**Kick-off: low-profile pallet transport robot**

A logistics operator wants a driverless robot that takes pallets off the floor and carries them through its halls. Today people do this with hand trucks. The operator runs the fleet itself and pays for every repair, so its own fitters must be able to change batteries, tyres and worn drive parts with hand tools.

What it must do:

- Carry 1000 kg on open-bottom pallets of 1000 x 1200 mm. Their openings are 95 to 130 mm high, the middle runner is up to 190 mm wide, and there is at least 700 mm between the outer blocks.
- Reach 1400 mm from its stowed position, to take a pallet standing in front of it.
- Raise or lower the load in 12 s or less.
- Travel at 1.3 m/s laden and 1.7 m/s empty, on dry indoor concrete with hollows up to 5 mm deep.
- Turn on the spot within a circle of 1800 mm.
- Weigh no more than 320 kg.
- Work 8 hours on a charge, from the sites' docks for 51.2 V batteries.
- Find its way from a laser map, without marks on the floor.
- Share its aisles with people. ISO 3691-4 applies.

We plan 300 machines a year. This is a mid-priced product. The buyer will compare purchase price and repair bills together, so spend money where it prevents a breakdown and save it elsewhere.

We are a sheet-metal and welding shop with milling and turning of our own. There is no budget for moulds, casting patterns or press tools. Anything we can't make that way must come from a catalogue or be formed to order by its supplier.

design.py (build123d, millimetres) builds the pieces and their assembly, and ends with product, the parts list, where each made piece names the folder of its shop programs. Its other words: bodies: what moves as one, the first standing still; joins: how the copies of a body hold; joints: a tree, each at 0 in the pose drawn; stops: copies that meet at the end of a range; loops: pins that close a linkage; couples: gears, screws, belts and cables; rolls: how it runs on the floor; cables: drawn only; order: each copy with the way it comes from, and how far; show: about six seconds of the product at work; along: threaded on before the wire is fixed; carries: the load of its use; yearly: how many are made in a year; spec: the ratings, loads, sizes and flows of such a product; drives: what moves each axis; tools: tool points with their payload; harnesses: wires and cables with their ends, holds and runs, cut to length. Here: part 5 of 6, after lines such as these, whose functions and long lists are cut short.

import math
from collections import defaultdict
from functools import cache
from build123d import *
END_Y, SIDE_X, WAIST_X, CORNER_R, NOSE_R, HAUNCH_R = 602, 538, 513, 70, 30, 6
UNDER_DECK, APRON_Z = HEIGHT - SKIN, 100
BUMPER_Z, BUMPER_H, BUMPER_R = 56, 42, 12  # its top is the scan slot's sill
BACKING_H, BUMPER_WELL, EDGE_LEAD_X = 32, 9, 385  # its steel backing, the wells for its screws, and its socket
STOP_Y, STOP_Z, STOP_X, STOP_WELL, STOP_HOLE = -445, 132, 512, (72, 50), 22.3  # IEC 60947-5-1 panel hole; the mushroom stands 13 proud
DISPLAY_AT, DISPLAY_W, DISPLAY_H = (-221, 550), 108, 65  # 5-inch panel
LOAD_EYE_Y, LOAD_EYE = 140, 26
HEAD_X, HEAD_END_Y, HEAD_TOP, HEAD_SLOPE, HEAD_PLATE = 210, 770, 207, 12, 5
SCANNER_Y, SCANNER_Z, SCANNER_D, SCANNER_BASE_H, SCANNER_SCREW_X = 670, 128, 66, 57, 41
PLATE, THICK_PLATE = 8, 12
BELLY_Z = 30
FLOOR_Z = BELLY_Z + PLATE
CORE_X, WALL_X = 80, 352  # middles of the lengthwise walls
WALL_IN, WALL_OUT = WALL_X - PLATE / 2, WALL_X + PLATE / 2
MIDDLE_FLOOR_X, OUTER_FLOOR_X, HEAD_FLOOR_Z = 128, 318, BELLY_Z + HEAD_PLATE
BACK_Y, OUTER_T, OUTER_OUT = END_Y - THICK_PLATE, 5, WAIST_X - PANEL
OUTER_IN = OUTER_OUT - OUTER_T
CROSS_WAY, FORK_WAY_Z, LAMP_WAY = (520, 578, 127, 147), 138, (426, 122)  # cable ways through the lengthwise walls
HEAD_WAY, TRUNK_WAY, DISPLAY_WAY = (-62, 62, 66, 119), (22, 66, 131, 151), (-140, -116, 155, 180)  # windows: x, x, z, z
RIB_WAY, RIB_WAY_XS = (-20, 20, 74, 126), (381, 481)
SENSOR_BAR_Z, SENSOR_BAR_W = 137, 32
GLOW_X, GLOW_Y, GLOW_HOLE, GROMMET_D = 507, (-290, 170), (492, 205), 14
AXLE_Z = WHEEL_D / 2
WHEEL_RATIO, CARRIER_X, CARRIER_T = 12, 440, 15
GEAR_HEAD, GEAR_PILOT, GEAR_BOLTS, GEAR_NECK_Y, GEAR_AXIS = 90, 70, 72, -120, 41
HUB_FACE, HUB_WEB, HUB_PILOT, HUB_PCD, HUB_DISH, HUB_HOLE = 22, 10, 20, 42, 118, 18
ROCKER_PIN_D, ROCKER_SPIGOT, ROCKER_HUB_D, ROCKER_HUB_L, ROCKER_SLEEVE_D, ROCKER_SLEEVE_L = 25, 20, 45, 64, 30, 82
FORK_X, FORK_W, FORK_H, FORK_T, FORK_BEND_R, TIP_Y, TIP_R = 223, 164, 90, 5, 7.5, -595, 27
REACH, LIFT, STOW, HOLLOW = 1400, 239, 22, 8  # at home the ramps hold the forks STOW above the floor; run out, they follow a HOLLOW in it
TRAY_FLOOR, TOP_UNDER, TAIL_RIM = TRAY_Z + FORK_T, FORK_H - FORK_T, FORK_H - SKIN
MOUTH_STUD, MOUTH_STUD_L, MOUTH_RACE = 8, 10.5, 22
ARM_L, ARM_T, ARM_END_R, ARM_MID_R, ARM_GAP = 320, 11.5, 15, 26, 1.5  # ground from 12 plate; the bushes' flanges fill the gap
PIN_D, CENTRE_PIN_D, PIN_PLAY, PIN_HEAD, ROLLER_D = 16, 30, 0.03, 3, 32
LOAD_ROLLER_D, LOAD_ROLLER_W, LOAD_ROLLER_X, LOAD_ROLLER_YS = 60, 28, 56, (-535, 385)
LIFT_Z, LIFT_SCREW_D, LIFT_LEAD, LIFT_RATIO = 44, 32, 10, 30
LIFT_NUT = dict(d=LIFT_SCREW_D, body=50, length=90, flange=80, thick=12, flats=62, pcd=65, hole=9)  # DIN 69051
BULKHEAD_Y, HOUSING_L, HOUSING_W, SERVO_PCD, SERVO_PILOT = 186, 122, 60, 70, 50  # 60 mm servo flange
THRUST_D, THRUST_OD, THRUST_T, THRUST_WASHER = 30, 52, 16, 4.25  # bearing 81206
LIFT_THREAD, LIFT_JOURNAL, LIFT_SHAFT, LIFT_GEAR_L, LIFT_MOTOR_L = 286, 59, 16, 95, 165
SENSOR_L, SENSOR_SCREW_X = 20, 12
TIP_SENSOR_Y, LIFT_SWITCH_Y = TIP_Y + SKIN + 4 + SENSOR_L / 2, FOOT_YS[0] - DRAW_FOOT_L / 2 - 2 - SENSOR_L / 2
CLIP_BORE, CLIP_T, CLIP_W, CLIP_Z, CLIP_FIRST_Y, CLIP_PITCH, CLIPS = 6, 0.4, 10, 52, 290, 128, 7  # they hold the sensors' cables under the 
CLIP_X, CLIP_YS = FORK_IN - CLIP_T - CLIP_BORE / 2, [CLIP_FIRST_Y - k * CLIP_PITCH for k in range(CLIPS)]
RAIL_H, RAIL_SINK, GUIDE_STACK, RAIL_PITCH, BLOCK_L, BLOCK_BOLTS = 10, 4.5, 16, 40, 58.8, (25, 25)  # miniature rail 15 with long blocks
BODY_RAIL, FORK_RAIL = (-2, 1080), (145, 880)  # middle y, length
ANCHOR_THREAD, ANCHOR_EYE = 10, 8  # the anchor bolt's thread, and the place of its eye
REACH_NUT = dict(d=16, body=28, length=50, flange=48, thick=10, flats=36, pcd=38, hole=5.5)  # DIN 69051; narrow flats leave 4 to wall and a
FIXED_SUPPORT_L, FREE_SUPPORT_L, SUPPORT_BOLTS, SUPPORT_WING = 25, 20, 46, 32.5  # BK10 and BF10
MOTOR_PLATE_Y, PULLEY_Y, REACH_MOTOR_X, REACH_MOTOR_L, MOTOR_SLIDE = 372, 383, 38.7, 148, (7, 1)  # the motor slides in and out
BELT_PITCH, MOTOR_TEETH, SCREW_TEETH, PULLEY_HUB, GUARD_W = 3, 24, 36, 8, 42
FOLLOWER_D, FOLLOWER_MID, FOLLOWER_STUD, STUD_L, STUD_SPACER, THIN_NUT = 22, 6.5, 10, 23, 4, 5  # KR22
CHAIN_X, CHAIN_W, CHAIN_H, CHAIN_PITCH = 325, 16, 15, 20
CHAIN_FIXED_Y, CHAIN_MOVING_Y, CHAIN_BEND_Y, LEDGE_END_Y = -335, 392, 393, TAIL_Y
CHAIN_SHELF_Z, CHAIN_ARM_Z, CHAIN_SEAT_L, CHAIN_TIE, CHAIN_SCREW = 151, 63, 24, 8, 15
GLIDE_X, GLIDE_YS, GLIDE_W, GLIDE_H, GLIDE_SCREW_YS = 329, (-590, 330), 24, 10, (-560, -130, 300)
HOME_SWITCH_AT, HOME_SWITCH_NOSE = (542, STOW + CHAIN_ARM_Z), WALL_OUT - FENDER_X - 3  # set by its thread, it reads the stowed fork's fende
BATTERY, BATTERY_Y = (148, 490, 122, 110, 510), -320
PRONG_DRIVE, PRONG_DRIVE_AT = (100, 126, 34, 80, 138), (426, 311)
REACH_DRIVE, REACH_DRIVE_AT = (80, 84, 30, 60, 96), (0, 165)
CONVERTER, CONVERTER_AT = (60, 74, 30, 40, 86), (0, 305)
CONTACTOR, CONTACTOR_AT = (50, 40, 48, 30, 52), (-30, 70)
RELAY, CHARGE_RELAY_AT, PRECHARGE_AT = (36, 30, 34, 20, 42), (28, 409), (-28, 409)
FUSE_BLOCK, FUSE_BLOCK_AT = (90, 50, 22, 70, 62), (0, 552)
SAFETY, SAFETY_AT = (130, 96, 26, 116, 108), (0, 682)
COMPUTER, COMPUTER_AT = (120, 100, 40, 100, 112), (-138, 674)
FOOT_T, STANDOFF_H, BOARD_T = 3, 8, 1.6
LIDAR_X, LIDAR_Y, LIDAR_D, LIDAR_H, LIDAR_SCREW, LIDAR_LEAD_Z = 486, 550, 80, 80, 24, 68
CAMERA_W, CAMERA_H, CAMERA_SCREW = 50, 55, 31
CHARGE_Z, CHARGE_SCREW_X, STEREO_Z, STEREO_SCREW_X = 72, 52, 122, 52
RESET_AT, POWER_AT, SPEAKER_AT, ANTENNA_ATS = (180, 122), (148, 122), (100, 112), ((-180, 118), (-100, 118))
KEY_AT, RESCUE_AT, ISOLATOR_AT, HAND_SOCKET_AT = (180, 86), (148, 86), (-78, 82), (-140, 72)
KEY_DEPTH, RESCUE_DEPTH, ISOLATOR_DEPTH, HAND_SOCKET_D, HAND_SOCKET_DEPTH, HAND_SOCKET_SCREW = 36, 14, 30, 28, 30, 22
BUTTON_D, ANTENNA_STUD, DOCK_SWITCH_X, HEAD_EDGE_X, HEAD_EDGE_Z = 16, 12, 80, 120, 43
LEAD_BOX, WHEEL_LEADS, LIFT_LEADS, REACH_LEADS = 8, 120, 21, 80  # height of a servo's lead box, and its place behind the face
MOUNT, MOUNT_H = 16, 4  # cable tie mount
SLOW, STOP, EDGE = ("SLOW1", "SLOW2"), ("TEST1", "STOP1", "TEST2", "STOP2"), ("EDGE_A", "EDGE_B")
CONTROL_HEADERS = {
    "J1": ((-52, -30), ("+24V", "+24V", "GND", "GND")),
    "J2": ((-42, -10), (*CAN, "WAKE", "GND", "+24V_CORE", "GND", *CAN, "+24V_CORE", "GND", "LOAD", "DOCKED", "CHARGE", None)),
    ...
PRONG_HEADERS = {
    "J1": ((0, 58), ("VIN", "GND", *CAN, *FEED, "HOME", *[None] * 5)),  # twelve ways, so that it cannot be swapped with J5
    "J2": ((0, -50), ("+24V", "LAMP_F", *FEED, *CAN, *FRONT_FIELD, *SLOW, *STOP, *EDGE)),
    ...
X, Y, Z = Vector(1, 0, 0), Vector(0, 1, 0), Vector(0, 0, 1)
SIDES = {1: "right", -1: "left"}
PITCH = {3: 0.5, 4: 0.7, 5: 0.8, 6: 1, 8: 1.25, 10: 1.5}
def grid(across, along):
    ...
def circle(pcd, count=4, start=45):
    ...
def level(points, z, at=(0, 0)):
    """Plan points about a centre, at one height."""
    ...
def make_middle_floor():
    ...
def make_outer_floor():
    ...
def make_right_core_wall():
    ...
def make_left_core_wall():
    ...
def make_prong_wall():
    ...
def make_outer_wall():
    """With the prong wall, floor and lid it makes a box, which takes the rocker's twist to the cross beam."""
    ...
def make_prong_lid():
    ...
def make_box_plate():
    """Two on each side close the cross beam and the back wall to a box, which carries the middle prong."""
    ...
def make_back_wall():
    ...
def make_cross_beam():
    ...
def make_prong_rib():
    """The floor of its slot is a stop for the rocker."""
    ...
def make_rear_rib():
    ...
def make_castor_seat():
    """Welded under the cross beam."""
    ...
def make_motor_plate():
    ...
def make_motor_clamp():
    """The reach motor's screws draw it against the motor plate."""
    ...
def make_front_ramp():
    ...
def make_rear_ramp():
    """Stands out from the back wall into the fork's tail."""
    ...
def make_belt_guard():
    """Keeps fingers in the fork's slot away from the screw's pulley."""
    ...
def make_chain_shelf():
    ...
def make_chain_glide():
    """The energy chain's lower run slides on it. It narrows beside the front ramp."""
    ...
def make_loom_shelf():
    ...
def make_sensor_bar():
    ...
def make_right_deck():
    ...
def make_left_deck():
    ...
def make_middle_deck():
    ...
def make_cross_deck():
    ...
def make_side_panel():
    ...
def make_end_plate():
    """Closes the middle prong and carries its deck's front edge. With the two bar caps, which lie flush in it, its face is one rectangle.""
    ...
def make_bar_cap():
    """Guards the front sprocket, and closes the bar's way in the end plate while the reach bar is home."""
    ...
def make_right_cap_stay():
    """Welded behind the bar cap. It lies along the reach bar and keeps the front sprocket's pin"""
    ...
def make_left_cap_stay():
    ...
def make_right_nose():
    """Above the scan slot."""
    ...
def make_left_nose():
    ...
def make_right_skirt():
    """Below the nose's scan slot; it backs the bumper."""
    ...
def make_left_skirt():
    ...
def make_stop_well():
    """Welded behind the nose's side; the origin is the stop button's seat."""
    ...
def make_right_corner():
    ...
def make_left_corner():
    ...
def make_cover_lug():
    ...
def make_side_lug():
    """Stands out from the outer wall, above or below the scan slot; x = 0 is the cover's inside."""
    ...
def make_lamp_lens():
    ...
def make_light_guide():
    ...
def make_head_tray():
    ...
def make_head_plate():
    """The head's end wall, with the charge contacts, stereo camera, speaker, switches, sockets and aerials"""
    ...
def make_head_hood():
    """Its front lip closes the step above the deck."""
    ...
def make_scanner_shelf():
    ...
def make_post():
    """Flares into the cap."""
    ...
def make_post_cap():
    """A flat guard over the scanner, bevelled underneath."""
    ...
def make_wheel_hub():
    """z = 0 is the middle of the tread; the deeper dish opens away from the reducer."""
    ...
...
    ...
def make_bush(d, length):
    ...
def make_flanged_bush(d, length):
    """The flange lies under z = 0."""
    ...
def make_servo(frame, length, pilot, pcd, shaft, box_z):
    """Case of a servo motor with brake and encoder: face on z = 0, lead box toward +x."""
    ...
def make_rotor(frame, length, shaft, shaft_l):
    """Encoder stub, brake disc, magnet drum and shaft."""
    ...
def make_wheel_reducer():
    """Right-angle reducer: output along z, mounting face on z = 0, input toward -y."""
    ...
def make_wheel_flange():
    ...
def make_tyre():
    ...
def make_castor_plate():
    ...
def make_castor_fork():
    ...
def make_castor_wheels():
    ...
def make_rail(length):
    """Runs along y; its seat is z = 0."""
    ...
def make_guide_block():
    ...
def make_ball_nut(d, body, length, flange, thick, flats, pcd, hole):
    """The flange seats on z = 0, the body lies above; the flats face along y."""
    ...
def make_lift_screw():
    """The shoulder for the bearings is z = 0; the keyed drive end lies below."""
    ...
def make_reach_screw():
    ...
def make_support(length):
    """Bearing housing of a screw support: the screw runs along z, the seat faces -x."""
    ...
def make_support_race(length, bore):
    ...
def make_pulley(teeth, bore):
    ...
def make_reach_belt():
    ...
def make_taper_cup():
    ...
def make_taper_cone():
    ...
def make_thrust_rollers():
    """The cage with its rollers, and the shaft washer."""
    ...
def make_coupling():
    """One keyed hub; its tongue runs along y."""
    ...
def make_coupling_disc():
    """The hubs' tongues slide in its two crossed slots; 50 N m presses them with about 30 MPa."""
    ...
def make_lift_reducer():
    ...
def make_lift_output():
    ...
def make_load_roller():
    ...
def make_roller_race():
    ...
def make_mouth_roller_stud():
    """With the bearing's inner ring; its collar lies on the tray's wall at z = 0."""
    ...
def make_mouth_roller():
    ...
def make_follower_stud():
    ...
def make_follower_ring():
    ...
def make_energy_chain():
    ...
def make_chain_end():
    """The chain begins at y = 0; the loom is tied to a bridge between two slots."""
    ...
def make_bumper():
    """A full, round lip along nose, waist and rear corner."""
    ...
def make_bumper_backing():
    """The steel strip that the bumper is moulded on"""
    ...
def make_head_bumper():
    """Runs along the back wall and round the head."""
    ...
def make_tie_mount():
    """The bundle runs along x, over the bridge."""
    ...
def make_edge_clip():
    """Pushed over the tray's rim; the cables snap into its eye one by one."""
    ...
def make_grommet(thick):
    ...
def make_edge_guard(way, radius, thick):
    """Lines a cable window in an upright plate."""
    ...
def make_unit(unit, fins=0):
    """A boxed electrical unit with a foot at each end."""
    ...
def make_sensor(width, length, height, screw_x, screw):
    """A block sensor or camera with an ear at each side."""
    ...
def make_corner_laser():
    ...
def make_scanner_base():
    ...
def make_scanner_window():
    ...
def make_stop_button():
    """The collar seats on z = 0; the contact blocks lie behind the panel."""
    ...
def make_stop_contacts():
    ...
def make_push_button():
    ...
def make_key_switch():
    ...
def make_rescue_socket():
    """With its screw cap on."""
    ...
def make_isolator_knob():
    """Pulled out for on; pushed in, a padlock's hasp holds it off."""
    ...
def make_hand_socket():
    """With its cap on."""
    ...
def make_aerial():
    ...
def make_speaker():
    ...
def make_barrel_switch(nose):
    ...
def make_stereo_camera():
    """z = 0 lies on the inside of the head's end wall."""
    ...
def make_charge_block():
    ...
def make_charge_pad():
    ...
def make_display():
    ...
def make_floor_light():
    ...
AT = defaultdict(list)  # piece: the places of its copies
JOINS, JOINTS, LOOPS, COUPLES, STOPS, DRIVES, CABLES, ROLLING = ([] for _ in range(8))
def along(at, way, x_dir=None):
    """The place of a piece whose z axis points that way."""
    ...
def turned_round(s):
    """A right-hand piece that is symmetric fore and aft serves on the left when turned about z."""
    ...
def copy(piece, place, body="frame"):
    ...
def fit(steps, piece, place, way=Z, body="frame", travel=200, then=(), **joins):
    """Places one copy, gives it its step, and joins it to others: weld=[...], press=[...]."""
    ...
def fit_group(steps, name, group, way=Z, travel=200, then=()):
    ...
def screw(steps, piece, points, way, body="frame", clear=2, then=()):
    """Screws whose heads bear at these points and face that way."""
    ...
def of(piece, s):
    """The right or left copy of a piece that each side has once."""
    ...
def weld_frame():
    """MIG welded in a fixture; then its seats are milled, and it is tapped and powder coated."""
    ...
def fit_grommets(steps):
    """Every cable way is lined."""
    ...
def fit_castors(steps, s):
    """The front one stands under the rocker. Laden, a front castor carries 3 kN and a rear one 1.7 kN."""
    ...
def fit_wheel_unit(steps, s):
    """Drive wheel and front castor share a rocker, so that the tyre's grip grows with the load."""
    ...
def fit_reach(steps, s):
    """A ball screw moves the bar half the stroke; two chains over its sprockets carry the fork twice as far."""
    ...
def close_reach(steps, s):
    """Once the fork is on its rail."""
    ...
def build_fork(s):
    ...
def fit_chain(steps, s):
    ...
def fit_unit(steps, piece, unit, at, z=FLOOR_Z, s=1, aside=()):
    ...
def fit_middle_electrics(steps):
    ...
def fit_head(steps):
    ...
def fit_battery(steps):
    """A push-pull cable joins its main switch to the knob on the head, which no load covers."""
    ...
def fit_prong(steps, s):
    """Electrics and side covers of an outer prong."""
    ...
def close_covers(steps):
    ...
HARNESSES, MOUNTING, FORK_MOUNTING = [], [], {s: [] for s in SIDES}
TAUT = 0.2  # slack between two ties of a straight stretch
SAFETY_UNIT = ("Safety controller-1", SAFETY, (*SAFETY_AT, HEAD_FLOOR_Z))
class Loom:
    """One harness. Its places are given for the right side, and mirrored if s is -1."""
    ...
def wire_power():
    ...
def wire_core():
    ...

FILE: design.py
def wire_head():
    computer, last, inside = ("Computer-1", COMPUTER, (*COMPUTER_AT, HEAD_FLOOR_Z)), "Battery-1", HEAD_END_Y - HEAD_PLATE
    loom = Loom("Computer feed", last)
    loom.header("J6", "Control board-1")
    loom.plug("supply", *computer)
    loom.plug("feed", *SAFETY_UNIT)
    loom.end("scanner", "Scanner base-1", "lead", (SCANNER_D / 2, SCANNER_Y, 160), X, Y)
    loom.mount("m1", "Scanner shelf-1", (0, 690, SCANNER_Z - PLATE), -Z, X, 4)
    loom.run("J6", 115, "m1", 115, "supply")
    loom.run("J6", 75, (72, 685, 92), "feed")
    loom.run("J6", 145, (84, 678, 140), "scanner")
    loom.fan_out("J6", CONTROL_HEADERS["J6"][1], ("supply", 4, 1.3), ("feed", 4, 0.8), ("scanner", 2, 0.35), size="AWG22")

    loom = Loom("Panel loom", last)
    loom.header("J5", "Control board-1")
    for name, on, (x, z), y in (("power", "Push button-2", POWER_AT, HEAD_END_Y - 28), ("speaker", "Speaker-1", SPEAKER_AT, inside - 18)):
        loom.end(name, on, "solder", (x, y, z), -Y, X, pitch=5)
    loom.end("dock", "Dock switch-1", "lead", (DOCK_SWITCH_X, inside - 22, CHARGE_Z), -Y, X)
    loom.run("J5", 80, "power")
    loom.run("J5", 95, "speaker")
    loom.run("J5", 100, (115, 715, 82), "dock")
    loom.fan_out("J5", CONTROL_HEADERS["J5"][1], ("power", 2, 0.01), ("speaker", 2, 0.3), ("dock", 2, 0.1))

    loom = Loom("Reset loom", last)
    loom.plug("panel", *SAFETY_UNIT)
    loom.end("reset", "Push button-1", "solder", (RESET_AT[0], HEAD_END_Y - 28, RESET_AT[1]), -Y, X, pitch=5)
    loom.end("edge", "Head bumper-1", "M5 3", (HEAD_EDGE_X, HEAD_END_Y, HEAD_EDGE_Z), -Y, X)
    loom.end("key", "Key switch-1", "solder", (KEY_AT[0], HEAD_END_Y - KEY_DEPTH, KEY_AT[1] + 3), -Y, X, pitch=5)
    loom.run("panel", 170, (120, 700, 108), "reset")
    loom.run("panel", 170, (120, 696, 100), "key")
    loom.run("panel", 115, (85, 725, 90), (112, 730, 62), "edge")
    loom.jacketed("panel", ("RESET_A", "RESET_B", *EDGE, "KEY_A", "KEY_B"), ("reset", 2, 0.01), ("edge", 2, 0.01), ("key", 2, 0.01))

    loom = Loom("Rescue loom", last)
    loom.header("J7", "Control board-1")
    loom.end("socket", "Rescue socket-1", "lead", (RESCUE_AT[0], HEAD_END_Y - RESCUE_DEPTH, RESCUE_AT[1]), -Y, X)
    loom.end("key", "Key switch-1", "solder", (KEY_AT[0], HEAD_END_Y - KEY_DEPTH, KEY_AT[1] - 3), -Y, X, pitch=5)
    loom.run("J7", 110, (170, 700, 86), "socket")
    loom.run("J7", 75, "key")
    loom.fan_out("J7", CONTROL_HEADERS["J7"][1], ("socket", 2, 0.9), ("key", 2, 0.9), size="AWG22")

    def lead(name, on, at, out, socket, kind, d, after=last):
        """The ready-made cable of a unit that plugs into the computer."""
        cable = Loom(name, after)
        cable.end("unit", on, "lead", at, out, Z)
        cable.plug(socket, *computer)
        cable.cables.append({"kind": kind, "d": d, "from": "unit", "to": socket, "amps": 0.5})
        return cable

    lead("Scanner cable", "Scanner base-1", (-SCANNER_D / 2, SCANNER_Y, 150), -X, "scanner", "Cat6", 5).run("unit", 110, "scanner")
    lead("Stereo cable", "Stereo camera-1", (-45, inside - 22, STEREO_Z), -Y, "stereo", "USB cable", 3.5).run("unit", 130, (-90, 700, 135), "stereo")
    for k, ((x, z), socket) in enumerate(zip(ANTENNA_ATS, ("outer aerial", "inner aerial")), 1):
        lead(f"{socket.capitalize()} cable", f"Aerial-{k}", (x, HEAD_END_Y - 10, z), -Y, socket, "coax", 1.8).run("unit", 100, socket)
    loom = lead("Display cable", "Display-1", (DISPLAY_AT[0] + DISPLAY_W / 2 + 9, 535, UNDER_DECK - 7), X, "display", "USB cable", 3.5, "@cross deck")
    loom.run("unit", 175, (-130, 570, 160), (-128, 600, 160), "display")
    loom = lead("Floor camera cable", "Floor camera-1", (12, CAMERA_W / 2, 80), Y, "floor", "USB cable", 3.5)
    loom.hold("t1", (*REACH_DRIVE_AT, FLOOR_Z + REACH_DRIVE[2] + 1.8), Y, by="tape", on="Reach drive-1")
    loom.hold("t2", (*CONVERTER_AT, FLOOR_Z + CONVERTER[2] + 1.8), Y, by="tape", on="Converter-1")
    between = loom.row("m1 m2", "Middle floor-1", (0, CHARGE_RELAY_AT[1], FLOOR_Z), 60 * Y, Z, 3.6)
    loom.mount("m3", "Scanner shelf-1", (-20, 612, SCANNER_Z - PLATE), -Z, Y, 3.6)
    loom.run("unit", 150, "t1", 145, "t2", 111, *between, 170, (-6, 530, 82), "m3", 130, (-50, 648, 112), (-80, 646, 128), "floor")


def wire_prong(s):
    side, board, last = SIDES[s].title(), of("Prong board", s), of("Bumper", s)
    drive, floor, wall = (of("Prong drive", s), PRONG_DRIVE, (*PRONG_DRIVE_AT, FLOOR_Z)), of("Outer floor", s), of("Prong wall", s)
    front, rear = (1, 2) if s > 0 else (3, 4)

    loom = Loom(f"{side} drive feed", "Fuse block-1", s)
    loom.end("fuse", "Fuse block-1", "ferrule", (26, 566, FLOOR_Z + FUSE_BLOCK[2]), Z, Y, pitch=8)
    loom.plug("supply", *drive, after=last)
    under = loom.row("m1 m2", wall, (WALL_OUT, 470, 105), -50 * Y, X, 11.2, (10 * X, -20 * Z))
    loom.run("fuse", 465, (45, 540, 124), (CORE_X, 533, 135), (WALL_X, 533, 135), (377, 530, 116), *under, 145, (372, 388, 112), (400, 360, 135), "supply")
    loom.pair("fuse", "supply", "6 mm2 silicone", 23)

    loom, ref = Loom(f"{side} trunk", "Fuse block-1", s), "J3" if s > 0 else "J4"  # tied in before the rear castor closes its well
    loom.header(ref, "Control board-1", "control", after=last)
    loom.plug("safety", *SAFETY_UNIT, SIDES[s])
    loom.header("J1", board, after=last)
    loom.header("J7", board, after=last)
    loom.plug("release", *drive, after=last)
    loom.end("home", of("Home switch", s), "lead", (WALL_OUT + 22, *HOME_SWITCH_AT), X, Y)
    loom.mount("m1", "Scanner shelf-1", (42, 625, SCANNER_Z), Z, Y, 12)
    under = loom.row("m2 m3", wall, (WALL_OUT, 470, 87), -50 * Y, X, 12, [10 * X])
    loom.mount("m4", wall, (WALL_OUT, 300, 100), X, Y, 12)
    loom.run("safety", 135, (66, 695, 105), (64, 660, 132), "m1", 495, (46, 590, 140), (CORE_X, 563, 136), (WALL_X, 563, 136), (378, 560, 118), (372, 535, 96),
             *under, 125, "m4", 120, "J7", cover="braid")
    loom.run("m4", 110, "J1")
    loom.run("m4", 70 if s > 0 else 125, "release")
    loom.run("home", 95, (394, 530, 84), (378, 505, 86), "m2")
    if s > 0:
        loom.run("control", 145, (110, 650, 105), (66, 650, 134), "m1")
    else:
        loom.mount("h1", "Scanner shelf-1", (0, 668, SCANNER_Z - PLATE), -Z, X, 8.4)
        loom.run("control", 150, (-80, 655, 105), "h1", 130, (62, 668, 118), (58, 648, 135), "m1")
    nets = CONTROL_HEADERS[ref][1]
    loom.jacketed("control", nets, ("J1", 4, 1.8), ("release", 2, 0.45), far_nets={nets[0]: "VIN"})
    loom.jacketed("home", PRONG_HEADERS["J1"][1][4:], ("J1", 3, 0.02, 5))
    loom.jacketed("safety", PRONG_HEADERS["J7"][1], ("J7", 14, 0.02))

    loom = Loom(f"{side} drive bus", last, s)
    loom.header("J5", board)
    loom.plug("bus", *drive)
    loom.run("J5", 130, (420, 215, 108), "bus")
    loom.jacketed("J5", PRONG_HEADERS["J5"][1], ("bus", 4, 1), ("bus", 4, 0.02, 5))

    loom = Loom(f"{side} wheel loom", last, s)
    loom.end("motor", of("Wheel motor", s), "lead", (CARRIER_X - 1 + LEAD_BOX, GEAR_NECK_Y - WHEEL_LEADS, AXLE_Z), X, Y)
    loom.plug("power", *drive, "wheel power")
    loom.plug("feedback", *drive, "wheel feedback")
    loom.hold("split", (428, 185, 140), Y)
    loom.run("motor", 235, (482, -210, 82), (478, -165, 115), (455, -125, 150), *loom.lane("wheel", 12.4), 140, "split", 125, "power")
    loom.run("split", 150, "feedback")
    loom.servo("AWG10", 24)

    loom = Loom(f"{side} nose loom", last, s)
    loom.header("J2", board)
    loom.header("J1", f"Lamp board-{front}", "lamp", out=-Z)
    loom.end("laser", f"Corner laser-{front}", "lead", (LIDAR_X - LIDAR_D / 2, -LIDAR_Y, LIDAR_LEAD_Z), -X, Z)
    loom.end("stop", of("Stop contacts", s), "ferrule", (STOP_X - 47, STOP_Y, STOP_Z + 10), -X, Y, pitch=7)
    loom.end("edge", of("Bumper backing", s), "M5 3", (EDGE_LEAD_X, -END_Y, BUMPER_Z), Y, X)
    loom.mount("m1", wall, (WALL_OUT, -LIDAR_Y, 95), X, Z, 8)  # the cables cross the scan plane here, behind the laser's field
    loom.run("laser", 105, "m1", 125, (380, -540, 142), *loom.lane("nose", 9.4), 145, (404, 98, 157), (400, 116, 130), "J2")
    loom.run("shelf1", 130, (396, -545, 135), (390, -572, 114), "lamp")
    loom.run("m1", 75, "edge")
    loom.run("shelf2", 100, (420, -430, 156), "stop")
    loom.jacketed("J2", PRONG_HEADERS["J2"][1], ("lamp", 2, 0.1), ("laser", 8, 0.2), ("stop", 4, 0.02), ("edge", 2, 0.01), far_nets={"LAMP_F": "LAMP"})

    loom = Loom(f"{side} corner loom", of("Floor light", s), s)
    loom.header("J3", board)
    loom.header("J1", f"Lamp board-{rear}", "lamp", out=-Z)
    loom.end("laser", f"Corner laser-{rear}", "lead", (LIDAR_X, LIDAR_Y - LIDAR_D / 2, LIDAR_LEAD_Z), -Y, X)
    along_wall = loom.row("m1 m2", of("Outer wall", s), (OUTER_IN, 280, 95), 80 * Y, -X, 8, [-20 * X])
    loom.run("J3", 165, (450, 210, 95), *along_wall, 165, (492, 400, 88), (490, 450, 70), "laser")
    loom.run("m2", 150, (492, 395, 110), (OUTER_IN + OUTER_T / 2, *LAMP_WAY), (518, 450, 122), "lamp")
    loom.jacketed("J3", PRONG_HEADERS["J3"][1], ("lamp", 2, 0.1), ("laser", 8, 0.2), far_nets={"LAMP_R": "LAMP"})

    loom = Loom(f"{side} floor light lead", last, s)
    loom.header("J6", board)
    loom.end("strip", of("Floor light", s), "lead", (GLOW_X, GLOW_Y[1], BELLY_Z - 2), Y, X)
    loom.mount("m1", floor, (462, 195, FLOOR_Z), Z, X, 3)
    loom.run("strip", 85, (500, 197, 26), (*GLOW_HOLE, 36), "m1", 80 if s > 0 else 135, (438, 180, 80), "J6")
    loom.fan_out("J6", PRONG_HEADERS["J6"][1], ("strip", 2, 0.13))


def wire_fork(s):
    """From the lift motor and the fork's two sensors through the energy chain to the prong's drive and board."""
    side, tray, later = SIDES[s], of("Fork tray", s), {"after": of("Bumper", s)}
    drive, (moving, fixed) = (of("Prong drive", s), PRONG_DRIVE, (*PRONG_DRIVE_AT, FLOOR_Z)), (1, 2) if s > 0 else (3, 4)
    loom = Loom(f"{side.title()} fork loom", of("Tail cover", s), s)
    loom.end("motor", of("Lift motor", s), "lead", (FORK_X + 12, BULKHEAD_Y + HOUSING_L + LIFT_GEAR_L + 8, STOW + LIFT_Z + 30 + LEAD_BOX / 2), X, Y)
    tip_lead_z = STOW + TRAY_FLOOR + MOUNT_H + 1.6
    loom.end("tip", of("Tip sensor", s), "lead", (FORK_X, TIP_SENSOR_Y + SENSOR_L / 2, tip_lead_z), Y, X)
    loom.end("lowered", of("Lift switch", s), "lead", (FORK_X, LIFT_SWITCH_Y - 4, STOW + TRAY_FLOOR + 16), Z, X)
    loom.header("J4", of("Prong board", s), **later)
    loom.plug("power", *drive, "lift power", **later)
    loom.plug("feedback", *drive, "lift feedback", **later)
    loom.hold("moving", (CHAIN_X, CHAIN_MOVING_Y - CHAIN_TIE, STOW + CHAIN_ARM_Z + CHAIN_H / 2), Y, tie=f"Chain end-{moving}")
    loom.hold("fixed", (CHAIN_X, CHAIN_FIXED_Y - CHAIN_TIE, CHAIN_SHELF_Z + CHAIN_H / 2), Y, tie=f"Chain end-{fixed}", **later)
    onward = loom.row("m1 m2", of("Prong wall", s), (WALL_OUT, 175, 142), 85 * Y, X, 9.6)
    for name in onward[::2]:
        loom.holds[name].update(later)
    along_wall, clips = [], [copy("Edge clip", Pos(s * FORK_X, y, STOW) * turned_round(s), f"{side} fork") for y in CLIP_YS]
    mount = copy("Tie mount", along((s * FORK_X, LOAD_ROLLER_YS[0], STOW + TRAY_FLOOR), Z, Y), f"{side} fork")
    FORK_MOUNTING[s].append({"put": [*clips, mount], "from": Z, "travel": 100})
    JOINS.append([mount, tray, "glue"])
    for k, (clip, y) in enumerate(zip(clips, CLIP_YS), 1):
        JOINS.append([clip, tray, "clamp"])
        loom.hold(f"c{k}", (FORK_X + CLIP_X, y, STOW + CLIP_Z), Y, by=clip)
        along_wall += [f"c{k}", CLIP_PITCH + TAUT]
    loom.run("motor", 145, (268, 390, STOW + 72), (296, 352, STOW + 70), "moving")
    loom.run("moving", 115, (312, 350, STOW + 68), (297, 325, STOW + 56), *along_wall[:-1], 105, (275, -500, STOW + 56), "lowered")
    loom.hold("m3", (FORK_X, LOAD_ROLLER_YS[0], tip_lead_z), Y, tie=mount)
    loom.run(f"c{CLIPS}", 122, (282, -496, STOW + 56), (252, -502, STOW + 50), (230, -512, STOW + 30), "m3", 34, "tip")
    loom.run("moving", 849, "fixed", chain=True)
    loom.run("fixed", 220, (328, -380, 157), (356, -404, 156), (385, -380, 156), *loom.lane("fork", 11.6, **later), 130, *onward, 130, (400, 308, 135), "power", cover="braid")
    loom.run("m2", 150, (395, 325, 135), "feedback")
    loom.run("shelf6", 155, (388, 104, 157), (394, 128, 125), "J4")
    loom.servo("2.5 mm2", 15)
    loom.jacketed("J4", PRONG_HEADERS["J4"][1], ("tip", 3, 0.03), ("lowered", 3, 0.02), kind="robot cable")

def build_robot():
    steps = []
    wire_power()
    wire_core()
    wire_head()
    for s in SIDES:
        wire_prong(s)
        wire_fork(s)
    fit_group(steps, "frame", weld_frame())
    fit_grommets(steps)
    fit_unit(steps, "Safety controller", SAFETY, SAFETY_AT, HEAD_FLOOR_Z, aside=(8 * Z, -130 * X))  # slid in under the scanner's shelf
    steps.extend(MOUNTING)
    fit_middle_electrics(steps)
    for s in SIDES:
        fit_wheel_unit(steps, s)
        fit_castors(steps, s)
        fit_reach(steps, s)
        fit(steps, "Chain glide", Pos(s * GLIDE_X, 0, FLOOR_Z), travel=GLIDE_H + 2, then=[-1000 * Y])
        screw(steps, "Sunk screw M4x16", [(s * GLIDE_X, y, FLOOR_Z + GLIDE_H) for y in GLIDE_SCREW_YS], Z)
        fit_group(steps, f"{SIDES[s]} fork", build_fork(s), -Y, 1250)
        close_reach(steps, s)
        fit_chain(steps, s)
    fit_head(steps)
    fit_battery(steps)
    fit(steps, "Sensor bar", Pos(0, LOAD_EYE_Y, SENSOR_BAR_Z))
    screw(steps, "Cap screw M4x10", [(s * CORE_X, LOAD_EYE_Y, SENSOR_BAR_Z + FORK_T) for s in SIDES], Z)
    fit(steps, "Load sensor", Pos(0, LOAD_EYE_Y, SENSOR_BAR_Z + FORK_T))
    screw(steps, "Cap screw M4x8", [(s * LOAD_EYE, LOAD_EYE_Y, SENSOR_BAR_Z + FORK_T + FOOT_T) for s in SIDES], Z)
    for s in SIDES:
        fit_prong(steps, s)
    close_covers(steps)
    return steps


ORDER = build_robot()


if __name__ == "__main__":
    assembly = Compound(children=[
        *[at * make_tie_mount() for at in AT["Tie mount"]],  # Tie mount
        *[at * make_middle_floor() for at in AT["Middle floor"]],  # Middle floor
        *[at * make_back_wall() for at in AT["Back wall"]],  # Back wall
        *[at * make_right_core_wall() for at in AT["Right core wall"]],  # Right core wall
        *[at * make_outer_floor() for at in AT["Outer floor"]],  # Outer floor
        *[at * make_prong_wall() for at in AT["Prong wall"]],  # Prong wall
        *[at * make_belt_guard() for at in AT["Belt guard"]],  # Belt guard
        *[at * make_front_ramp() for at in AT["Front ramp"]],  # Front ramp
        *[at * make_rear_ramp() for at in AT["Rear ramp"]],  # Rear ramp
        *[at * make_box_plate() for at in AT["Box plate"]],  # Box plate
        *[at * make_prong_rib() for at in AT["Prong rib"]],  # Prong rib
        *[at * make_rear_rib() for at in AT["Rear rib"]],  # Rear rib
        *[at * make_outer_wall() for at in AT["Outer wall"]],  # Outer wall
        *[at * make_cover_lug() for at in AT["Cover lug"]],  # Cover lug
        *[at * make_side_lug() for at in AT["Side lug"]],  # Side lug
        *[at * make_tension_lug() for at in AT["Tension lug"]],  # Tension lug
        *[at * make_chain_shelf() for at in AT["Chain shelf"]],  # Chain shelf
        *[at * make_left_core_wall() for at in AT["Left core wall"]],  # Left core wall
        *[at * make_motor_plate() for at in AT["Motor plate"]],  # Motor plate
        *[at * make_cross_beam() for at in AT["Cross beam"]],  # Cross beam
        *[at * make_castor_seat() for at in AT["Castor seat"]],  # Castor seat
        *[at * make_prong_lid() for at in AT["Prong lid"]],  # Prong lid
        *[at * make_scanner_shelf() for at in AT["Scanner shelf"]],  # Scanner shelf
        *[at * make_post() for at in AT["Post"]],  # Post
        *[at * make_head_tray() for at in AT["Head tray"]],  # Head tray
        *[at * make_head_plate() for at in AT["Head plate"]],  # Head plate
        *[at * make_edge_guard(HEAD_WAY, 8, THICK_PLATE) for at in AT["Head guard"]],  # Head guard
        *[at * make_grommet(PLATE) for at in AT["Grommet"]],  # Grommet
        *[at * make_grommet(OUTER_T) for at in AT["Wall grommet"]],  # Wall grommet
        *[at * make_edge_guard(TRUNK_WAY, 8, THICK_PLATE) for at in AT["Trunk guard"]],  # Trunk guard
        *[at * make_edge_guard(CROSS_WAY, 8, PLATE) for at in AT["Cross guard"]],  # Cross guard
        *[at * make_edge_guard(RIB_WAY, 6, PLATE) for at in AT["Rib guard"]],  # Rib guard
        *[at * make_unit(SAFETY) for at in AT["Safety controller"]],  # Safety controller
        *[at * make_sensor(CAMERA_W, CAMERA_W, CAMERA_H, CAMERA_SCREW, 4) for at in AT["Floor camera"]],  # Floor camera
        *[at * make_unit(CONTACTOR) for at in AT["Contactor"]],  # Contactor
        *[at * make_unit(REACH_DRIVE, 3) for at in AT["Reach drive"]],  # Reach drive
        *[at * make_unit(CONVERTER, 3) for at in AT["Converter"]],  # Converter
        *[at * make_unit(RELAY) for at in AT["Charge relay"]],  # Charge relay
        *[at * make_unit(RELAY) for at in AT["Pre-charge relay"]],  # Pre-charge relay
        *[at * make_unit(FUSE_BLOCK) for at in AT["Fuse block"]],  # Fuse block
        *[at * make_wheel_carrier() for at in AT["Wheel carrier"]],  # Wheel carrier
        *[at * make_left_wheel_carrier() for at in AT["Left wheel carrier"]],  # Left wheel carrier
        *[at * make_rocker_hub() for at in AT["Rocker hub"]],  # Rocker hub
        *[at * make_rocker_seat() for at in AT["Rocker seat"]],  # Rocker seat
        *[at * make_flanged_bush(ROCKER_PIN_D, 21.5) for at in AT["Rocker bush"]],  # Rocker bush
        *[at * make_wheel_reducer() for at in AT["Wheel reducer"]],  # Wheel reducer
        *[at * make_wheel_flange() for at in AT["Wheel flange"]],  # Wheel flange
        *[at * make_servo(80, 170, 0, 90, 19, WHEEL_LEADS) for at in AT["Wheel motor"]],  # Wheel motor
        *[at * make_rotor(80, 170, 19, 85.4) for at in AT["Wheel rotor"]],  # Wheel rotor
        *[at * make_wheel_hub() for at in AT["Wheel hub"]],  # Wheel hub
        *[at * make_tyre() for at in AT["Tyre"]],  # Tyre
        *[at * make_rocker_sleeve() for at in AT["Rocker sleeve"]],  # Rocker sleeve
        *[at * make_rocker_pin() for at in AT["Rocker pin"]],  # Rocker pin
        *[at * make_loom_shelf() for at in AT["Loom shelf"]],  # Loom shelf
        *[at * make_castor_plate() for at in AT["Castor plate"]],  # Castor plate
        *[at * make_castor_fork() for at in AT["Castor fork"]],  # Castor fork
        *[at * make_castor_wheels() for at in AT["Castor wheels"]],  # Castor wheels
        *[at * make_guide_pad() for at in AT["Guide pad"]],  # Guide pad
        *[at * make_guide_block() for at in AT["Guide block"]],  # Guide block
        *[at * make_right_reach_bar() for at in AT["Right reach bar"]],  # Right reach bar
        *[at * make_sprocket() for at in AT["Sprocket"]],  # Sprocket
        *[at * make_sprocket_pin() for at in AT["Sprocket pin"]],  # Sprocket pin
        *[at * make_rail(BODY_RAIL[1]) for at in AT["Body rail"]],  # Body rail
        *[at * make_rail(FORK_RAIL[1]) for at in AT["Fork rail"]],  # Fork rail
        *[at * make_chain_anchor() for at in AT["Chain anchor"]],  # Chain anchor
        *[at * make_anchor_bolt() for at in AT["Anchor bolt"]],  # Anchor bolt
        *[at * make_reach_screw() for at in AT["Reach screw"]],  # Reach screw
        *[at * make_ball_nut(**REACH_NUT) for at in AT["Reach nut"]],  # Reach nut
        *[at * make_right_nut_bracket() for at in AT["Right nut bracket"]],  # Right nut bracket
        *[at * make_support_race(FIXED_SUPPORT_L, 10) for at in AT["Fixed support race"]],  # Fixed support race
        *[at * make_support(FIXED_SUPPORT_L) for at in AT["Fixed support"]],  # Fixed support
        *[at * make_support_race(FREE_SUPPORT_L, 8) for at in AT["Free support race"]],  # Free support race
        *[at * make_support(FREE_SUPPORT_L) for at in AT["Free support"]],  # Free support
        *[at * make_lock_nut(10, 16, 8) for at in AT["Lock nut M10"]],  # Lock nut M10
        *[at * make_pulley(SCREW_TEETH, 8) for at in AT["Screw pulley"]],  # Screw pulley
        *[at * make_support_packing() for at in AT["Support packing"]],  # Support packing
        *[at * make_servo(60, REACH_MOTOR_L, SERVO_PILOT, SERVO_PCD, 14, REACH_LEADS) for at in AT["Reach motor"]],  # Reach motor
        *[at * make_rotor(60, REACH_MOTOR_L, 14, 30) for at in AT["Reach rotor"]],  # Reach rotor
        *[at * make_pulley(MOTOR_TEETH, 14) for at in AT["Motor pulley"]],  # Motor pulley
        *[at * make_motor_clamp() for at in AT["Motor clamp"]],  # Motor clamp
        *[at * make_reach_belt() for at in AT["Reach belt"]],  # Reach belt
        *[at * make_chain_glide() for at in AT["Chain glide"]],  # Chain glide
        *[at * make_fork_tray() for at in AT["Fork tray"]],  # Fork tray
        *[at * make_tray_lug() for at in AT["Tray lug"]],  # Tray lug
        *[at * make_thrust_bulkhead() for at in AT["Thrust bulkhead"]],  # Thrust bulkhead
        *[at * make_roller_cheek() for at in AT["Roller cheek"]],  # Roller cheek
        *[at * make_drive_rib() for at in AT["Drive rib"]],  # Drive rib
        *[at * make_float_plate() for at in AT["Float plate"]],  # Float plate
        *[at * make_tail_wall() for at in AT["Tail wall"]],  # Tail wall
        *[at * make_chain_arm() for at in AT["Chain arm"]],  # Chain arm
        *[at * make_chain_fender() for at in AT["Chain fender"]],  # Chain fender
        *[at * make_tail_plate() for at in AT["Tail plate"]],  # Tail plate
        *[at * make_lower_tip() for at in AT["Lower tip"]],  # Lower tip
        *[at * make_follower_ring() for at in AT["Follower ring"]],  # Follower ring
        *[at * make_follower_stud() for at in AT["Follower stud"]],  # Follower stud
        *[at * ring(FOLLOWER_STUD + 0.5, 16, STUD_SPACER) for at in AT["Follower spacer"]],  # Follower spacer
        *[at * make_nut(FOLLOWER_STUD, 16, THIN_NUT) for at in AT["Thin nut M10"]],  # Thin nut M10
        *[at * make_mouth_roller() for at in AT["Mouth roller"]],  # Mouth roller
        *[at * make_mouth_roller_stud() for at in AT["Mouth roller stud"]],  # Mouth roller stud
        *[at * make_nut(MOUTH_STUD, 13, 4) for at in AT["Thin nut M8"]],  # Thin nut M8
        *[at * make_edge_clip() for at in AT["Edge clip"]],  # Edge clip
        *[at * make_roller_race() for at in AT["Roller race"]],  # Roller race
        *[at * make_load_roller() for at in AT["Load roller"]],  # Load roller
        *[at * make_roller_axle() for at in AT["Roller axle"]],  # Roller axle
        *[at * make_e_clip() for at in AT["E-clip"]],  # E-clip
        *[at * make_sensor(14, SENSOR_L, 28, SENSOR_SCREW_X, 3) for at in AT["Tip sensor"]],  # Tip sensor
        *[at * make_sensor(14, SENSOR_L, 16, SENSOR_SCREW_X, 3) for at in AT["Lift switch"]],  # Lift switch
        *[at * make_drawbar_tube() for at in AT["Drawbar tube"]],  # Drawbar tube
        *[at * make_drawbar_foot() for at in AT["Drawbar foot"]],  # Drawbar foot
        *[at * make_nut_block() for at in AT["Nut block"]],  # Nut block
        *[at * make_foot_pin() for at in AT["Foot pin"]],  # Foot pin
        *[at * make_lift_screw() for at in AT["Lift screw"]],  # Lift screw
        *[at * make_ball_nut(**LIFT_NUT) for at in AT["Lift nut"]],  # Lift nut
        *[at * make_taper_cone() for at in AT["Taper cone"]],  # Taper cone
        *[at * make_thrust_housing() for at in AT["Thrust housing"]],  # Thrust housing
        *[at * make_taper_cup() for at in AT["Taper cup"]],  # Taper cup
        *[at * ring(THRUST_D + 2, THRUST_OD, THRUST_WASHER) for at in AT["Thrust washer"]],  # Thrust washer
        *[at * make_thrust_rollers() for at in AT["Thrust rollers"]],  # Thrust rollers
        *[at * make_thrust_collar() for at in AT["Thrust collar"]],  # Thrust collar
        *[at * make_lock_nut(25, 38, 12) for at in AT["Lock nut M25"]],  # Lock nut M25
        *[at * make_coupling() for at in AT["Coupling"]],  # Coupling
        *[at * make_coupling_disc() for at in AT["Coupling disc"]],  # Coupling disc
        *[at * make_pilot_ring() for at in AT["Pilot ring"]],  # Pilot ring
        *[at * make_lift_reducer() for at in AT["Lift reducer"]],  # Lift reducer
        *[at * make_lift_output() for at in AT["Lift output"]],  # Lift output
        *[at * make_servo(60, LIFT_MOTOR_L, 0, SERVO_PCD, 14, LIFT_LEADS) for at in AT["Lift motor"]],  # Lift motor
        *[at * make_rotor(60, LIFT_MOTOR_L, 14, 59) for at in AT["Lift rotor"]],  # Lift rotor
        *[at * make_scissor_arm() for at in AT["Scissor arm"]],  # Scissor arm
        *[at * make_inner_arm() for at in AT["Inner arm"]],  # Inner arm
        *[at * make_flanged_bush(PIN_D, 12) for at in AT["End bush"]],  # End bush
        *[at * ring(CENTRE_PIN_D + 0.2, 42, ARM_GAP) for at in AT["Centre washer"]],  # Centre washer
        *[at * make_bush(CENTRE_PIN_D, 10) for at in AT["Centre bush"]],  # Centre bush
        *[at * make_centre_pin() for at in AT["Centre pin"]],  # Centre pin
        *[at * make_centre_cap() for at in AT["Centre cap"]],  # Centre cap
        *[at * make_end_pin() for at in AT["End pin"]],  # End pin
        *[at * make_roller_pin() for at in AT["Roller pin"]],  # Roller pin
        *[at * make_top_lug() for at in AT["Top lug"]],  # Top lug
        *[at * make_circlip() for at in AT["Circlip 16"]],  # Circlip 16
        *[at * make_scissor_roller() for at in AT["Scissor roller"]],  # Scissor roller
        *[at * make_pivot_pin() for at in AT["Pivot pin"]],  # Pivot pin
        *[at * make_keeper() for at in AT["Keeper"]],  # Keeper
        *[at * make_fork_carriage() for at in AT["Fork carriage"]],  # Fork carriage
        *[at * make_float_shoe() for at in AT["Float shoe"]],  # Float shoe
        *[at * make_chain_lug() for at in AT["Chain lug"]],  # Chain lug
        *[at * make_chain_end() for at in AT["Chain end"]],  # Chain end
        *[at * make_tail_cover() for at in AT["Tail cover"]],  # Tail cover
        *[at * make_fork_top() for at in AT["Fork top"]],  # Fork top
        *[at * make_upper_tip() for at in AT["Upper tip"]],  # Upper tip
        *[at * make_rail_stop() for at in AT["Rail stop"]],  # Rail stop
        *[at * make_right_cap_stay() for at in AT["Right cap stay"]],  # Right cap stay
        *[at * make_bar_cap() for at in AT["Bar cap"]],  # Bar cap
        *[at * make_energy_chain() for at in AT["Energy chain"]],  # Energy chain
        *[at * make_left_reach_bar() for at in AT["Left reach bar"]],  # Left reach bar
        *[at * make_left_nut_bracket() for at in AT["Left nut bracket"]],  # Left nut bracket
        *[at * make_left_cap_stay() for at in AT["Left cap stay"]],  # Left cap stay
        *[at * make_unit(COMPUTER, 5) for at in AT["Computer"]],  # Computer
        *[at * make_standoff() for at in AT["Standoff"]],  # Standoff
        *[at * make_control_board() for at in AT["Control board"]],  # Control board
        *[at * make_charge_block() for at in AT["Charge block"]],  # Charge block
        *[at * make_charge_pad() for at in AT["Charge pad"]],  # Charge pad
        *[at * make_barrel_switch(PLATE) for at in AT["Dock switch"]],  # Dock switch
        *[at * make_head_bumper() for at in AT["Head bumper"]],  # Head bumper
        *[at * make_stereo_camera() for at in AT["Stereo camera"]],  # Stereo camera
        *[at * make_speaker() for at in AT["Speaker"]],  # Speaker
        *[at * make_push_button() for at in AT["Push button"]],  # Push button
        *[at * make_key_switch() for at in AT["Key switch"]],  # Key switch
        *[at * make_rescue_socket() for at in AT["Rescue socket"]],  # Rescue socket
        *[at * make_isolator_knob() for at in AT["Isolator knob"]],  # Isolator knob
        *[at * make_hand_socket() for at in AT["Hand charge socket"]],  # Hand charge socket
        *[at * make_aerial() for at in AT["Aerial"]],  # Aerial
        *[at * make_scanner_base() for at in AT["Scanner base"]],  # Scanner base
        *[at * make_scanner_window() for at in AT["Scanner window"]],  # Scanner window
        *[at * make_unit(BATTERY) for at in AT["Battery"]],  # Battery
        *[at * make_sensor_bar() for at in AT["Sensor bar"]],  # Sensor bar
        *[at * make_sensor(36, 30, 24, LOAD_EYE, 4) for at in AT["Load sensor"]],  # Load sensor
        *[at * make_barrel_switch(HOME_SWITCH_NOSE) for at in AT["Home switch"]],  # Home switch
        *[at * make_unit(PRONG_DRIVE, 4) for at in AT["Prong drive"]],  # Prong drive
        *[at * make_prong_board() for at in AT["Prong board"]],  # Prong board
        *[at * make_corner_laser() for at in AT["Corner laser"]],  # Corner laser
        *[at * make_floor_light() for at in AT["Floor light"]],  # Floor light
        *[at * make_right_nose() for at in AT["Right nose"]],  # Right nose
        *[at * make_right_skirt() for at in AT["Right skirt"]],  # Right skirt
        *[at * make_stop_well() for at in AT["Stop well"]],  # Stop well
        *[at * make_weld_stud() for at in AT["Weld stud"]],  # Weld stud
        *[at * make_lamp_lens() for at in AT["Lamp lens"]],  # Lamp lens
        *[at * make_lamp_board() for at in AT["Lamp board"]],  # Lamp board
        *[at * make_stop_button() for at in AT["Stop button"]],  # Stop button
        *[at * make_stop_contacts() for at in AT["Stop contacts"]],  # Stop contacts
        *[at * make_right_corner() for at in AT["Right corner"]],  # Right corner
        *[at * make_light_guide() for at in AT["Light guide"]],  # Light guide
        *[at * make_side_panel() for at in AT["Side panel"]],  # Side panel
        *[at * make_bumper() for at in AT["Bumper"]],  # Bumper
        *[at * make_bumper_backing() for at in AT["Bumper backing"]],  # Bumper backing
        *[at * make_left_nose() for at in AT["Left nose"]],  # Left nose
        *[at * make_left_skirt() for at in AT["Left skirt"]],  # Left skirt
        *[at * make_left_corner() for at in AT["Left corner"]],  # Left corner
        *[at * make_end_plate() for at in AT["End plate"]],  # End plate
        *[at * make_cross_deck() for at in AT["Cross deck"]],  # Cross deck
        *[at * make_display() for at in AT["Display"]],  # Display
        *[at * make_middle_deck() for at in AT["Middle deck"]],  # Middle deck
        *[at * make_right_deck() for at in AT["Right deck"]],  # Right deck
        *[at * make_left_deck() for at in AT["Left deck"]],  # Left deck
        *[at * make_head_hood() for at in AT["Head hood"]],  # Head hood
        *[at * make_post_cap() for at in AT["Post cap"]],  # Post cap
        *[at * make_button_screw(4, 10) for at in AT["Button screw M4x10"]],  # Button screw M4x10
        *[at * make_button_screw(4, 16) for at in AT["Button screw M4x16"]],  # Button screw M4x16
        *[at * make_button_screw(5, 10) for at in AT["Button screw M5x10"]],  # Button screw M5x10
        *[at * make_button_screw(6, 16) for at in AT["Button screw M6x16"]],  # Button screw M6x16
        *[at * make_cap_screw(3, 10) for at in AT["Cap screw M3x10"]],  # Cap screw M3x10
        *[at * make_cap_screw(3, 16) for at in AT["Cap screw M3x16"]],  # Cap screw M3x16
        *[at * make_cap_screw(3, 6) for at in AT["Cap screw M3x6"]],  # Cap screw M3x6
        *[at * make_cap_screw(3, 8) for at in AT["Cap screw M3x8"]],  # Cap screw M3x8
        *[at * make_cap_screw(4, 10) for at in AT["Cap screw M4x10"]],  # Cap screw M4x10
        *[at * make_cap_screw(4, 30) for at in AT["Cap screw M4x30"]],  # Cap screw M4x30
        *[at * make_cap_screw(4, 8) for at in AT["Cap screw M4x8"]],  # Cap screw M4x8
        *[at * make_cap_screw(5, 16) for at in AT["Cap screw M5x16"]],  # Cap screw M5x16
        *[at * make_cap_screw(5, 20) for at in AT["Cap screw M5x20"]],  # Cap screw M5x20
        *[at * make_cap_screw(5, 25) for at in AT["Cap screw M5x25"]],  # Cap screw M5x25
        *[at * make_cap_screw(5, 30) for at in AT["Cap screw M5x30"]],  # Cap screw M5x30
        *[at * make_cap_screw(6, 10) for at in AT["Cap screw M6x10"]],  # Cap screw M6x10
        *[at * make_cap_screw(6, 20) for at in AT["Cap screw M6x20"]],  # Cap screw M6x20
        *[at * make_cap_screw(6, 40) for at in AT["Cap screw M6x40"]],  # Cap screw M6x40
        *[at * make_cap_screw(8, 16) for at in AT["Cap screw M8x16"]],  # Cap screw M8x16
        *[at * make_cap_screw(8, 25) for at in AT["Cap screw M8x25"]],  # Cap screw M8x25
        *[at * make_set_screw() for at in AT["Set screw M4x5"]],  # Set screw M4x5
        *[at * make_shoulder_screw() for at in AT["Shoulder screw 12x20"]],  # Shoulder screw 12x20
        *[at * make_sunk_screw(4, 10) for at in AT["Sunk screw M4x10"]],  # Sunk screw M4x10
        *[at * make_sunk_screw(4, 16) for at in AT["Sunk screw M4x16"]],  # Sunk screw M4x16
        *[at * make_sunk_screw(4, 8) for at in AT["Sunk screw M4x8"]],  # Sunk screw M4x8
        *[at * make_sunk_screw(5, 10) for at in AT["Sunk screw M5x10"]],  # Sunk screw M5x10
        *[at * make_sunk_screw(5, 16) for at in AT["Sunk screw M5x16"]],  # Sunk screw M5x16
        *[at * make_sunk_screw(5, 30) for at in AT["Sunk screw M5x30"]],  # Sunk screw M5x30
        *[at * make_sunk_screw(10, 25) for at in AT["Sunk screw M10x25"]],  # Sunk screw M10x25
    ])


# ================================================================ product
BLUE, FRAME_BLUE, GREY, LIGHT_GREY = "#5c97c6 paint", "#1f4f86 paint", "#55696e paint", "#b6c6c9 paint"
S355, S235, DC01, ALLOY, ALUMINIUM = "structural steel S355", "mild steel S235", "steel DC01", "alloy steel 42CrMo4", "aluminium 6061-T6"


def made(material, finish, *names):
    return {name: {"folder": name.lower().replace(" ", "_"), "material": material, "finish": finish} for name in names}


def bought(sold_as, material, finish, grams, threads=(), **more):
    return {"bought": sold_as, "material": material, "finish": finish, "grams": grams, **({"threads": threads} if threads else {}), **more}


def tapped(points, way, d, depth):
    return [{"male": False, "d": d, "pitch": PITCH[d], "from": p, "to": Vector(p) + way * depth} for p in points]


def thread(male, d, pitch, z0, z1):
    return [{"male": male, "d": d, "pitch": pitch, "from": (0, 0, z0), "to": (0, 0, z1)}]


def forks(**values):
    """The same move of both forks."""
    return {f"{side} {name}": value for side in SIDES.values() for name, value in values.items()}


WHEEL_GEARMOTOR = "right-angle planetary gearbox 12:1 with servo motor 48 V 1 kW 3000 rpm, holding brake 4 N m and encoder"
LIFT_GEARMOTOR = "planetary gearbox 30:1, 55 N m, with servo motor 48 V 600 W 3000 rpm, holding brake 2 N m and absolute encoder"
REACH_MOTOR = "servo motor 48 V 400 W 3000 rpm with brake and absolute encoder"
CHAIN = "energy chain 12 x 13 inside, pitch 20, 42 links and two end brackets"
CASTOR = "twin-wheel swivel castor 70 mm for powered vehicles, polyurethane, 500 kg"
RAIL = "profile rail and long carriage miniature 15, 6.37 kN, 9.11 kN static"
THRUST_BEARING = "cylindrical roller thrust bearing 81206, 64 kN, 141 kN static"
LIFT_BALL_SCREW, REACH_BALL_SCREW = "ball screw and nut 32 x 10, four circuits, 47 kN, 120 kN static", "ball screw and nut 16 x 5, thread 800 long, flats ground to 36"
COUPLING = "all-metal Oldham coupling 45 mm, steel hubs with keyed bores 16, ductile iron disc, 66 N m, 132 N m peak"
LOAD_ROLLER, FOLLOWER = "polyurethane load roller 60 x 28 with sealed ball bearings", "cam follower KR22, 22 x 12, stud M10x1"
FIXED_SUPPORT, FREE_SUPPORT = "screw support BK10 with two angular contact bearings", "screw support BF10 with ball bearing"
SCANNER, CHARGE = "laser scanner 360 degrees 30 m, Ethernet, 24 V 8 W", "charging contact plate, two poles, 60 V 30 A"
SAFETY_EDGE = "pressure-sensitive safety edge 42 x 13 on a steel backing, formed to order, 8k2"
TRACK_ROLLER = "sealed ball bearing track roller 40 x 11, stud M8"
STANDARDS = {"Cap": "ISO4762", "Button": "ISO7380", "Sunk": "ISO10642", "Set": "ISO4026"}

PIECES = {
    **made(S355, FRAME_BLUE, "Middle floor", "Outer floor", "Right core wall", "Left core wall", "Prong wall", "Outer wall", "Prong lid", "Back wall", "Cross beam",
           "Box plate", "Prong rib", "Rear rib", "Motor plate", "Front ramp", "Rear ramp", "Scanner shelf", "Post", "Cover lug", "Side lug", "Tension lug", "Castor seat"),
    **made(S235, FRAME_BLUE, "Chain shelf", "Head tray", "Head plate"),
    **made(DC01, FRAME_BLUE, "Belt guard", "Head hood", "Right corner", "Left corner"),
    **made(S235, BLUE, "Right deck", "Left deck", "Middle deck", "Cross deck"),
    **made(DC01, GREY, "Side panel", "End plate", "Right nose", "Left nose", "Right skirt", "Left skirt", "Stop well", "Bar cap", "Right cap stay", "Left cap stay"),
    **made(ALUMINIUM, FRAME_BLUE, "Post cap"),
    **made("acrylic", "#dff4ff plastic", "Lamp lens", "Light guide"),
    **made(S235, LIGHT_GREY, "Chain arm", "Tail plate"),
    **made(DC01, LIGHT_GREY, "Upper tip", "Lower tip", "Tail cover", "Chain fender"),
    **made(S355, LIGHT_GREY, "Fork tray", "Fork top", "Tray lug", "Roller cheek", "Drive rib", "Thrust bulkhead", "Float plate", "Tail wall"),
    **made(S355, "blackened steel", "Scissor arm", "Inner arm", "Top lug", "Keeper", "Drawbar foot", "Drawbar tube",
           "Guide pad", "Right nut bracket", "Left nut bracket", "Fork carriage"),
    **made(S355, "zinc steel", "Wheel carrier", "Left wheel carrier", "Rocker hub", "Rocker seat", "Motor clamp", "Rail stop", "Chain anchor", "Chain lug"),
    **made(S235, "zinc steel", "Sensor bar", "Rocker sleeve"),
    **made(DC01, "zinc steel", "Loom shelf", "Support packing"),
    **made(ALLOY, "bright steel", "End pin", "Roller pin", "Centre pin", "Foot pin", "Pivot pin", "Roller axle", "Rocker pin", "Thrust collar"),
    **made(ALLOY, "blackened steel", "Right reach bar", "Left reach bar", "Nut block", "Centre cap"),
    **made("bearing steel 100Cr6", "bright steel", "Sprocket pin"),
    **made(ALUMINIUM, "aluminium", "Wheel hub", "Thrust housing", "Pilot ring"),
    **made("phosphor bronze", "bronze", "Scissor roller", "Float shoe"),
    **made("acetal (POM)", "black plastic", "Chain glide"),
    **made("FR4", "green", "Control board", "Prong board", "Lamp board"),
    **{name: {"bought": f"{STANDARDS[name.split()[0]]} {name.split()[-1]}"} for name in AT if name.split()[0] in STANDARDS},
    "Thin nut M10": {"bought": "ISO4035 M10x1"},
    "Thin nut M8": {"bought": "ISO4035 M8"},
    "Shoulder screw 12x20": bought("shoulder screw 12 x 20, M10, class 12.9", "steel", "blackened steel", 40, thread(True, 10, PITCH[10], 0, -16)),
    "Anchor bolt": bought("anchor bolt M5 x 10 for roller chain 06B-1", "steel", "blackened steel", 7, thread(True, 5, PITCH[5], 0, -ANCHOR_THREAD)),
    "Sprocket": bought("idler sprocket 06B-1, 13 teeth, with sealed needle bearing, bore 12", "hardened steel", "blackened steel", 55),
    "Follower spacer": bought("spacer sleeve 10.5 x 16 x 4", "steel", "zinc steel", 3.5),
    "Standoff": bought("hexagon standoff M3 x 8, male-female", "brass", "brass", 2, thread(True, 3, 0.5, 0, -5) + thread(False, 3, 0.5, STANDOFF_H, STANDOFF_H - 6)),
    "E-clip": {"bought": "DIN6799 12"},
    "Circlip 16": bought("shaft circlip DIN 471 16 x 1", "spring steel", "blackened steel", 0.8, flexible=True),
    "End bush": bought("flanged wrapped composite bush 16 x 18 x 12", "bronze", "bronze", 6.5),

    "Centre bush": bought("wrapped composite bush 30 x 34 x 10", "bronze", "bronze", 16),
    "Centre washer": bought("bronze thrust washer 30 x 42 x 1.5", "bronze", "bronze", 9),
    "Rocker bush": bought("flanged wrapped composite bush 25 x 28 x 21.5", "bronze", "bronze", 24),
    "Lock nut M25": bought("self-locking bearing nut M25x1.5", "steel", "blackened steel", 58, thread(False, 25, 1.5, 0, 12)),
    "Lock nut M10": bought("self-locking bearing nut M10x1", "steel", "blackened steel", 8, thread(False, 10, 1, 0, 8)),
    "Taper cup": bought("taper roller bearing 32005", "bearing steel", "bright steel", 40),
    "Taper cone": bought("taper roller bearing 32005", "bearing steel", "bright steel", 75),
    "Thrust washer": bought(THRUST_BEARING, "bearing steel", "bright steel", 42),
    "Thrust rollers": bought(THRUST_BEARING, "bearing steel", "bright steel", 82),
    "Coupling": bought(COUPLING, "steel", "blackened steel", 250),
    "Coupling disc": bought(COUPLING, "ductile iron", "grey steel", 92),
    "Lift screw": bought(LIFT_BALL_SCREW, "bearing steel", "bright steel", 1900, thread(True, 25, 1.5, -LIFT_JOURNAL, -43)),
    "Lift nut": bought(LIFT_BALL_SCREW, "bearing steel", "grey steel", 920),
    "Lift reducer": bought(LIFT_GEARMOTOR, "steel", "grey steel", 850),
    "Lift output": bought(LIFT_GEARMOTOR, "steel", "bright steel", 350),
    "Lift motor": bought(LIFT_GEARMOTOR, "aluminium", "black paint", 1700),
    "Lift rotor": bought(LIFT_GEARMOTOR, "steel", "bright steel", 600),
    "Load roller": bought(LOAD_ROLLER, "polyurethane", "#d9d4c4 plastic", 190),
    "Roller race": bought(LOAD_ROLLER, "steel", "bright steel", 90),
    "Follower stud": bought(FOLLOWER, "bearing steel", "bright steel", 25, thread(True, FOLLOWER_STUD, 1, 12 - STUD_L, -STUD_L)),
    "Follower ring": bought(FOLLOWER, "bearing steel", "bright steel", 23),
    "Mouth roller stud": bought(TRACK_ROLLER, "bearing steel", "bright steel", 33, thread(True, MOUTH_STUD, PITCH[MOUTH_STUD], -3, -MOUTH_STUD_L)),
    "Mouth roller": bought(TRACK_ROLLER, "bearing steel", "bright steel", 62),
    "Body rail": bought(RAIL, "bearing steel", "ground steel", 1145),
    "Fork rail": bought(RAIL, "bearing steel", "ground steel", 930),
    "Guide block": bought(RAIL, "bearing steel", "ground steel", 92, tapped(level(grid(*BLOCK_BOLTS), GUIDE_STACK), -Z, 3, 5)),
    "Reach screw": bought(REACH_BALL_SCREW, "bearing steel", "bright steel", 1180, thread(True, 10, 1, -36, -22)),
    "Reach nut": bought(REACH_BALL_SCREW, "bearing steel", "grey steel", 190),
    "Fixed support": bought(FIXED_SUPPORT, "steel", "blackened steel", 330),
    "Fixed support race": bought(FIXED_SUPPORT, "bearing steel", "bright steel", 45),
    "Free support": bought(FREE_SUPPORT, "steel", "blackened steel", 260),
    "Free support race": bought(FREE_SUPPORT, "bearing steel", "bright steel", 30),
    "Reach motor": bought(REACH_MOTOR, "aluminium", "black paint", 1350),
    "Reach rotor": bought(REACH_MOTOR, "steel", "bright steel", 350),
    "Motor pulley": bought("timing pulley 3MGT, pitch 3, 24 teeth, bore 14", "aluminium", "aluminium", 16, tapped([(7, 0, PULLEY_HUB / 2)], X, 4, 5)),
    "Screw pulley": bought("timing pulley 3MGT, pitch 3, 36 teeth, bore 8", "aluminium", "aluminium", 35, tapped([(4, 0, PULLEY_HUB / 2)], X, 4, 5)),
    "Reach belt": bought("timing belt GT3 3MGT, pitch 3, 9 wide, endless, 225 long", "rubber", "black rubber", 6, flexible=True),
    "Energy chain": bought(CHAIN, "PA6", "black plastic", 170, flexible=True),
    "Chain end": bought(CHAIN, "PA6", "black plastic", 4),
    "Wheel reducer": bought(WHEEL_GEARMOTOR, "steel", "grey steel", 3900, tapped(level(grid(GEAR_BOLTS, GEAR_BOLTS), 0), -Z, 6, 14)),
    "Wheel flange": bought(WHEEL_GEARMOTOR, "steel", "bright steel", 1500, tapped(level(circle(HUB_PCD, 6, 0), HUB_FACE), -Z, 6, 14)),
    "Wheel motor": bought(WHEEL_GEARMOTOR, "aluminium", "black paint", 2900),
    "Wheel rotor": bought(WHEEL_GEARMOTOR, "steel", "bright steel", 1200),
    "Tyre": bought("polyurethane tyre 150 x 44, bonded on a 128 rim", "polyurethane", "black rubber", 560),
    "Castor plate": bought(CASTOR, "steel", "zinc steel", 700),
    "Castor fork": bought(CASTOR, "steel", "blackened steel", 700),
    "Castor wheels": bought(CASTOR, "polyurethane", "black rubber", 750),
    "Bumper": bought(SAFETY_EDGE, "rubber EPDM", "black rubber", 900),
    "Bumper backing": bought(SAFETY_EDGE, "steel", "blackened steel", 800),
    "Head bumper": bought("pressure-sensitive safety edge 24 x 13, self-adhesive, formed to order round the head, 8k2", "rubber EPDM", "black rubber", 360),
    "Battery": bought("LiFePO4 battery 51.2 V 30 Ah with BMS protection, cable-worked main switch, thermistor, and fuses of 50, 30 and 7.5 A", "steel", "dark grey paint", 15000),
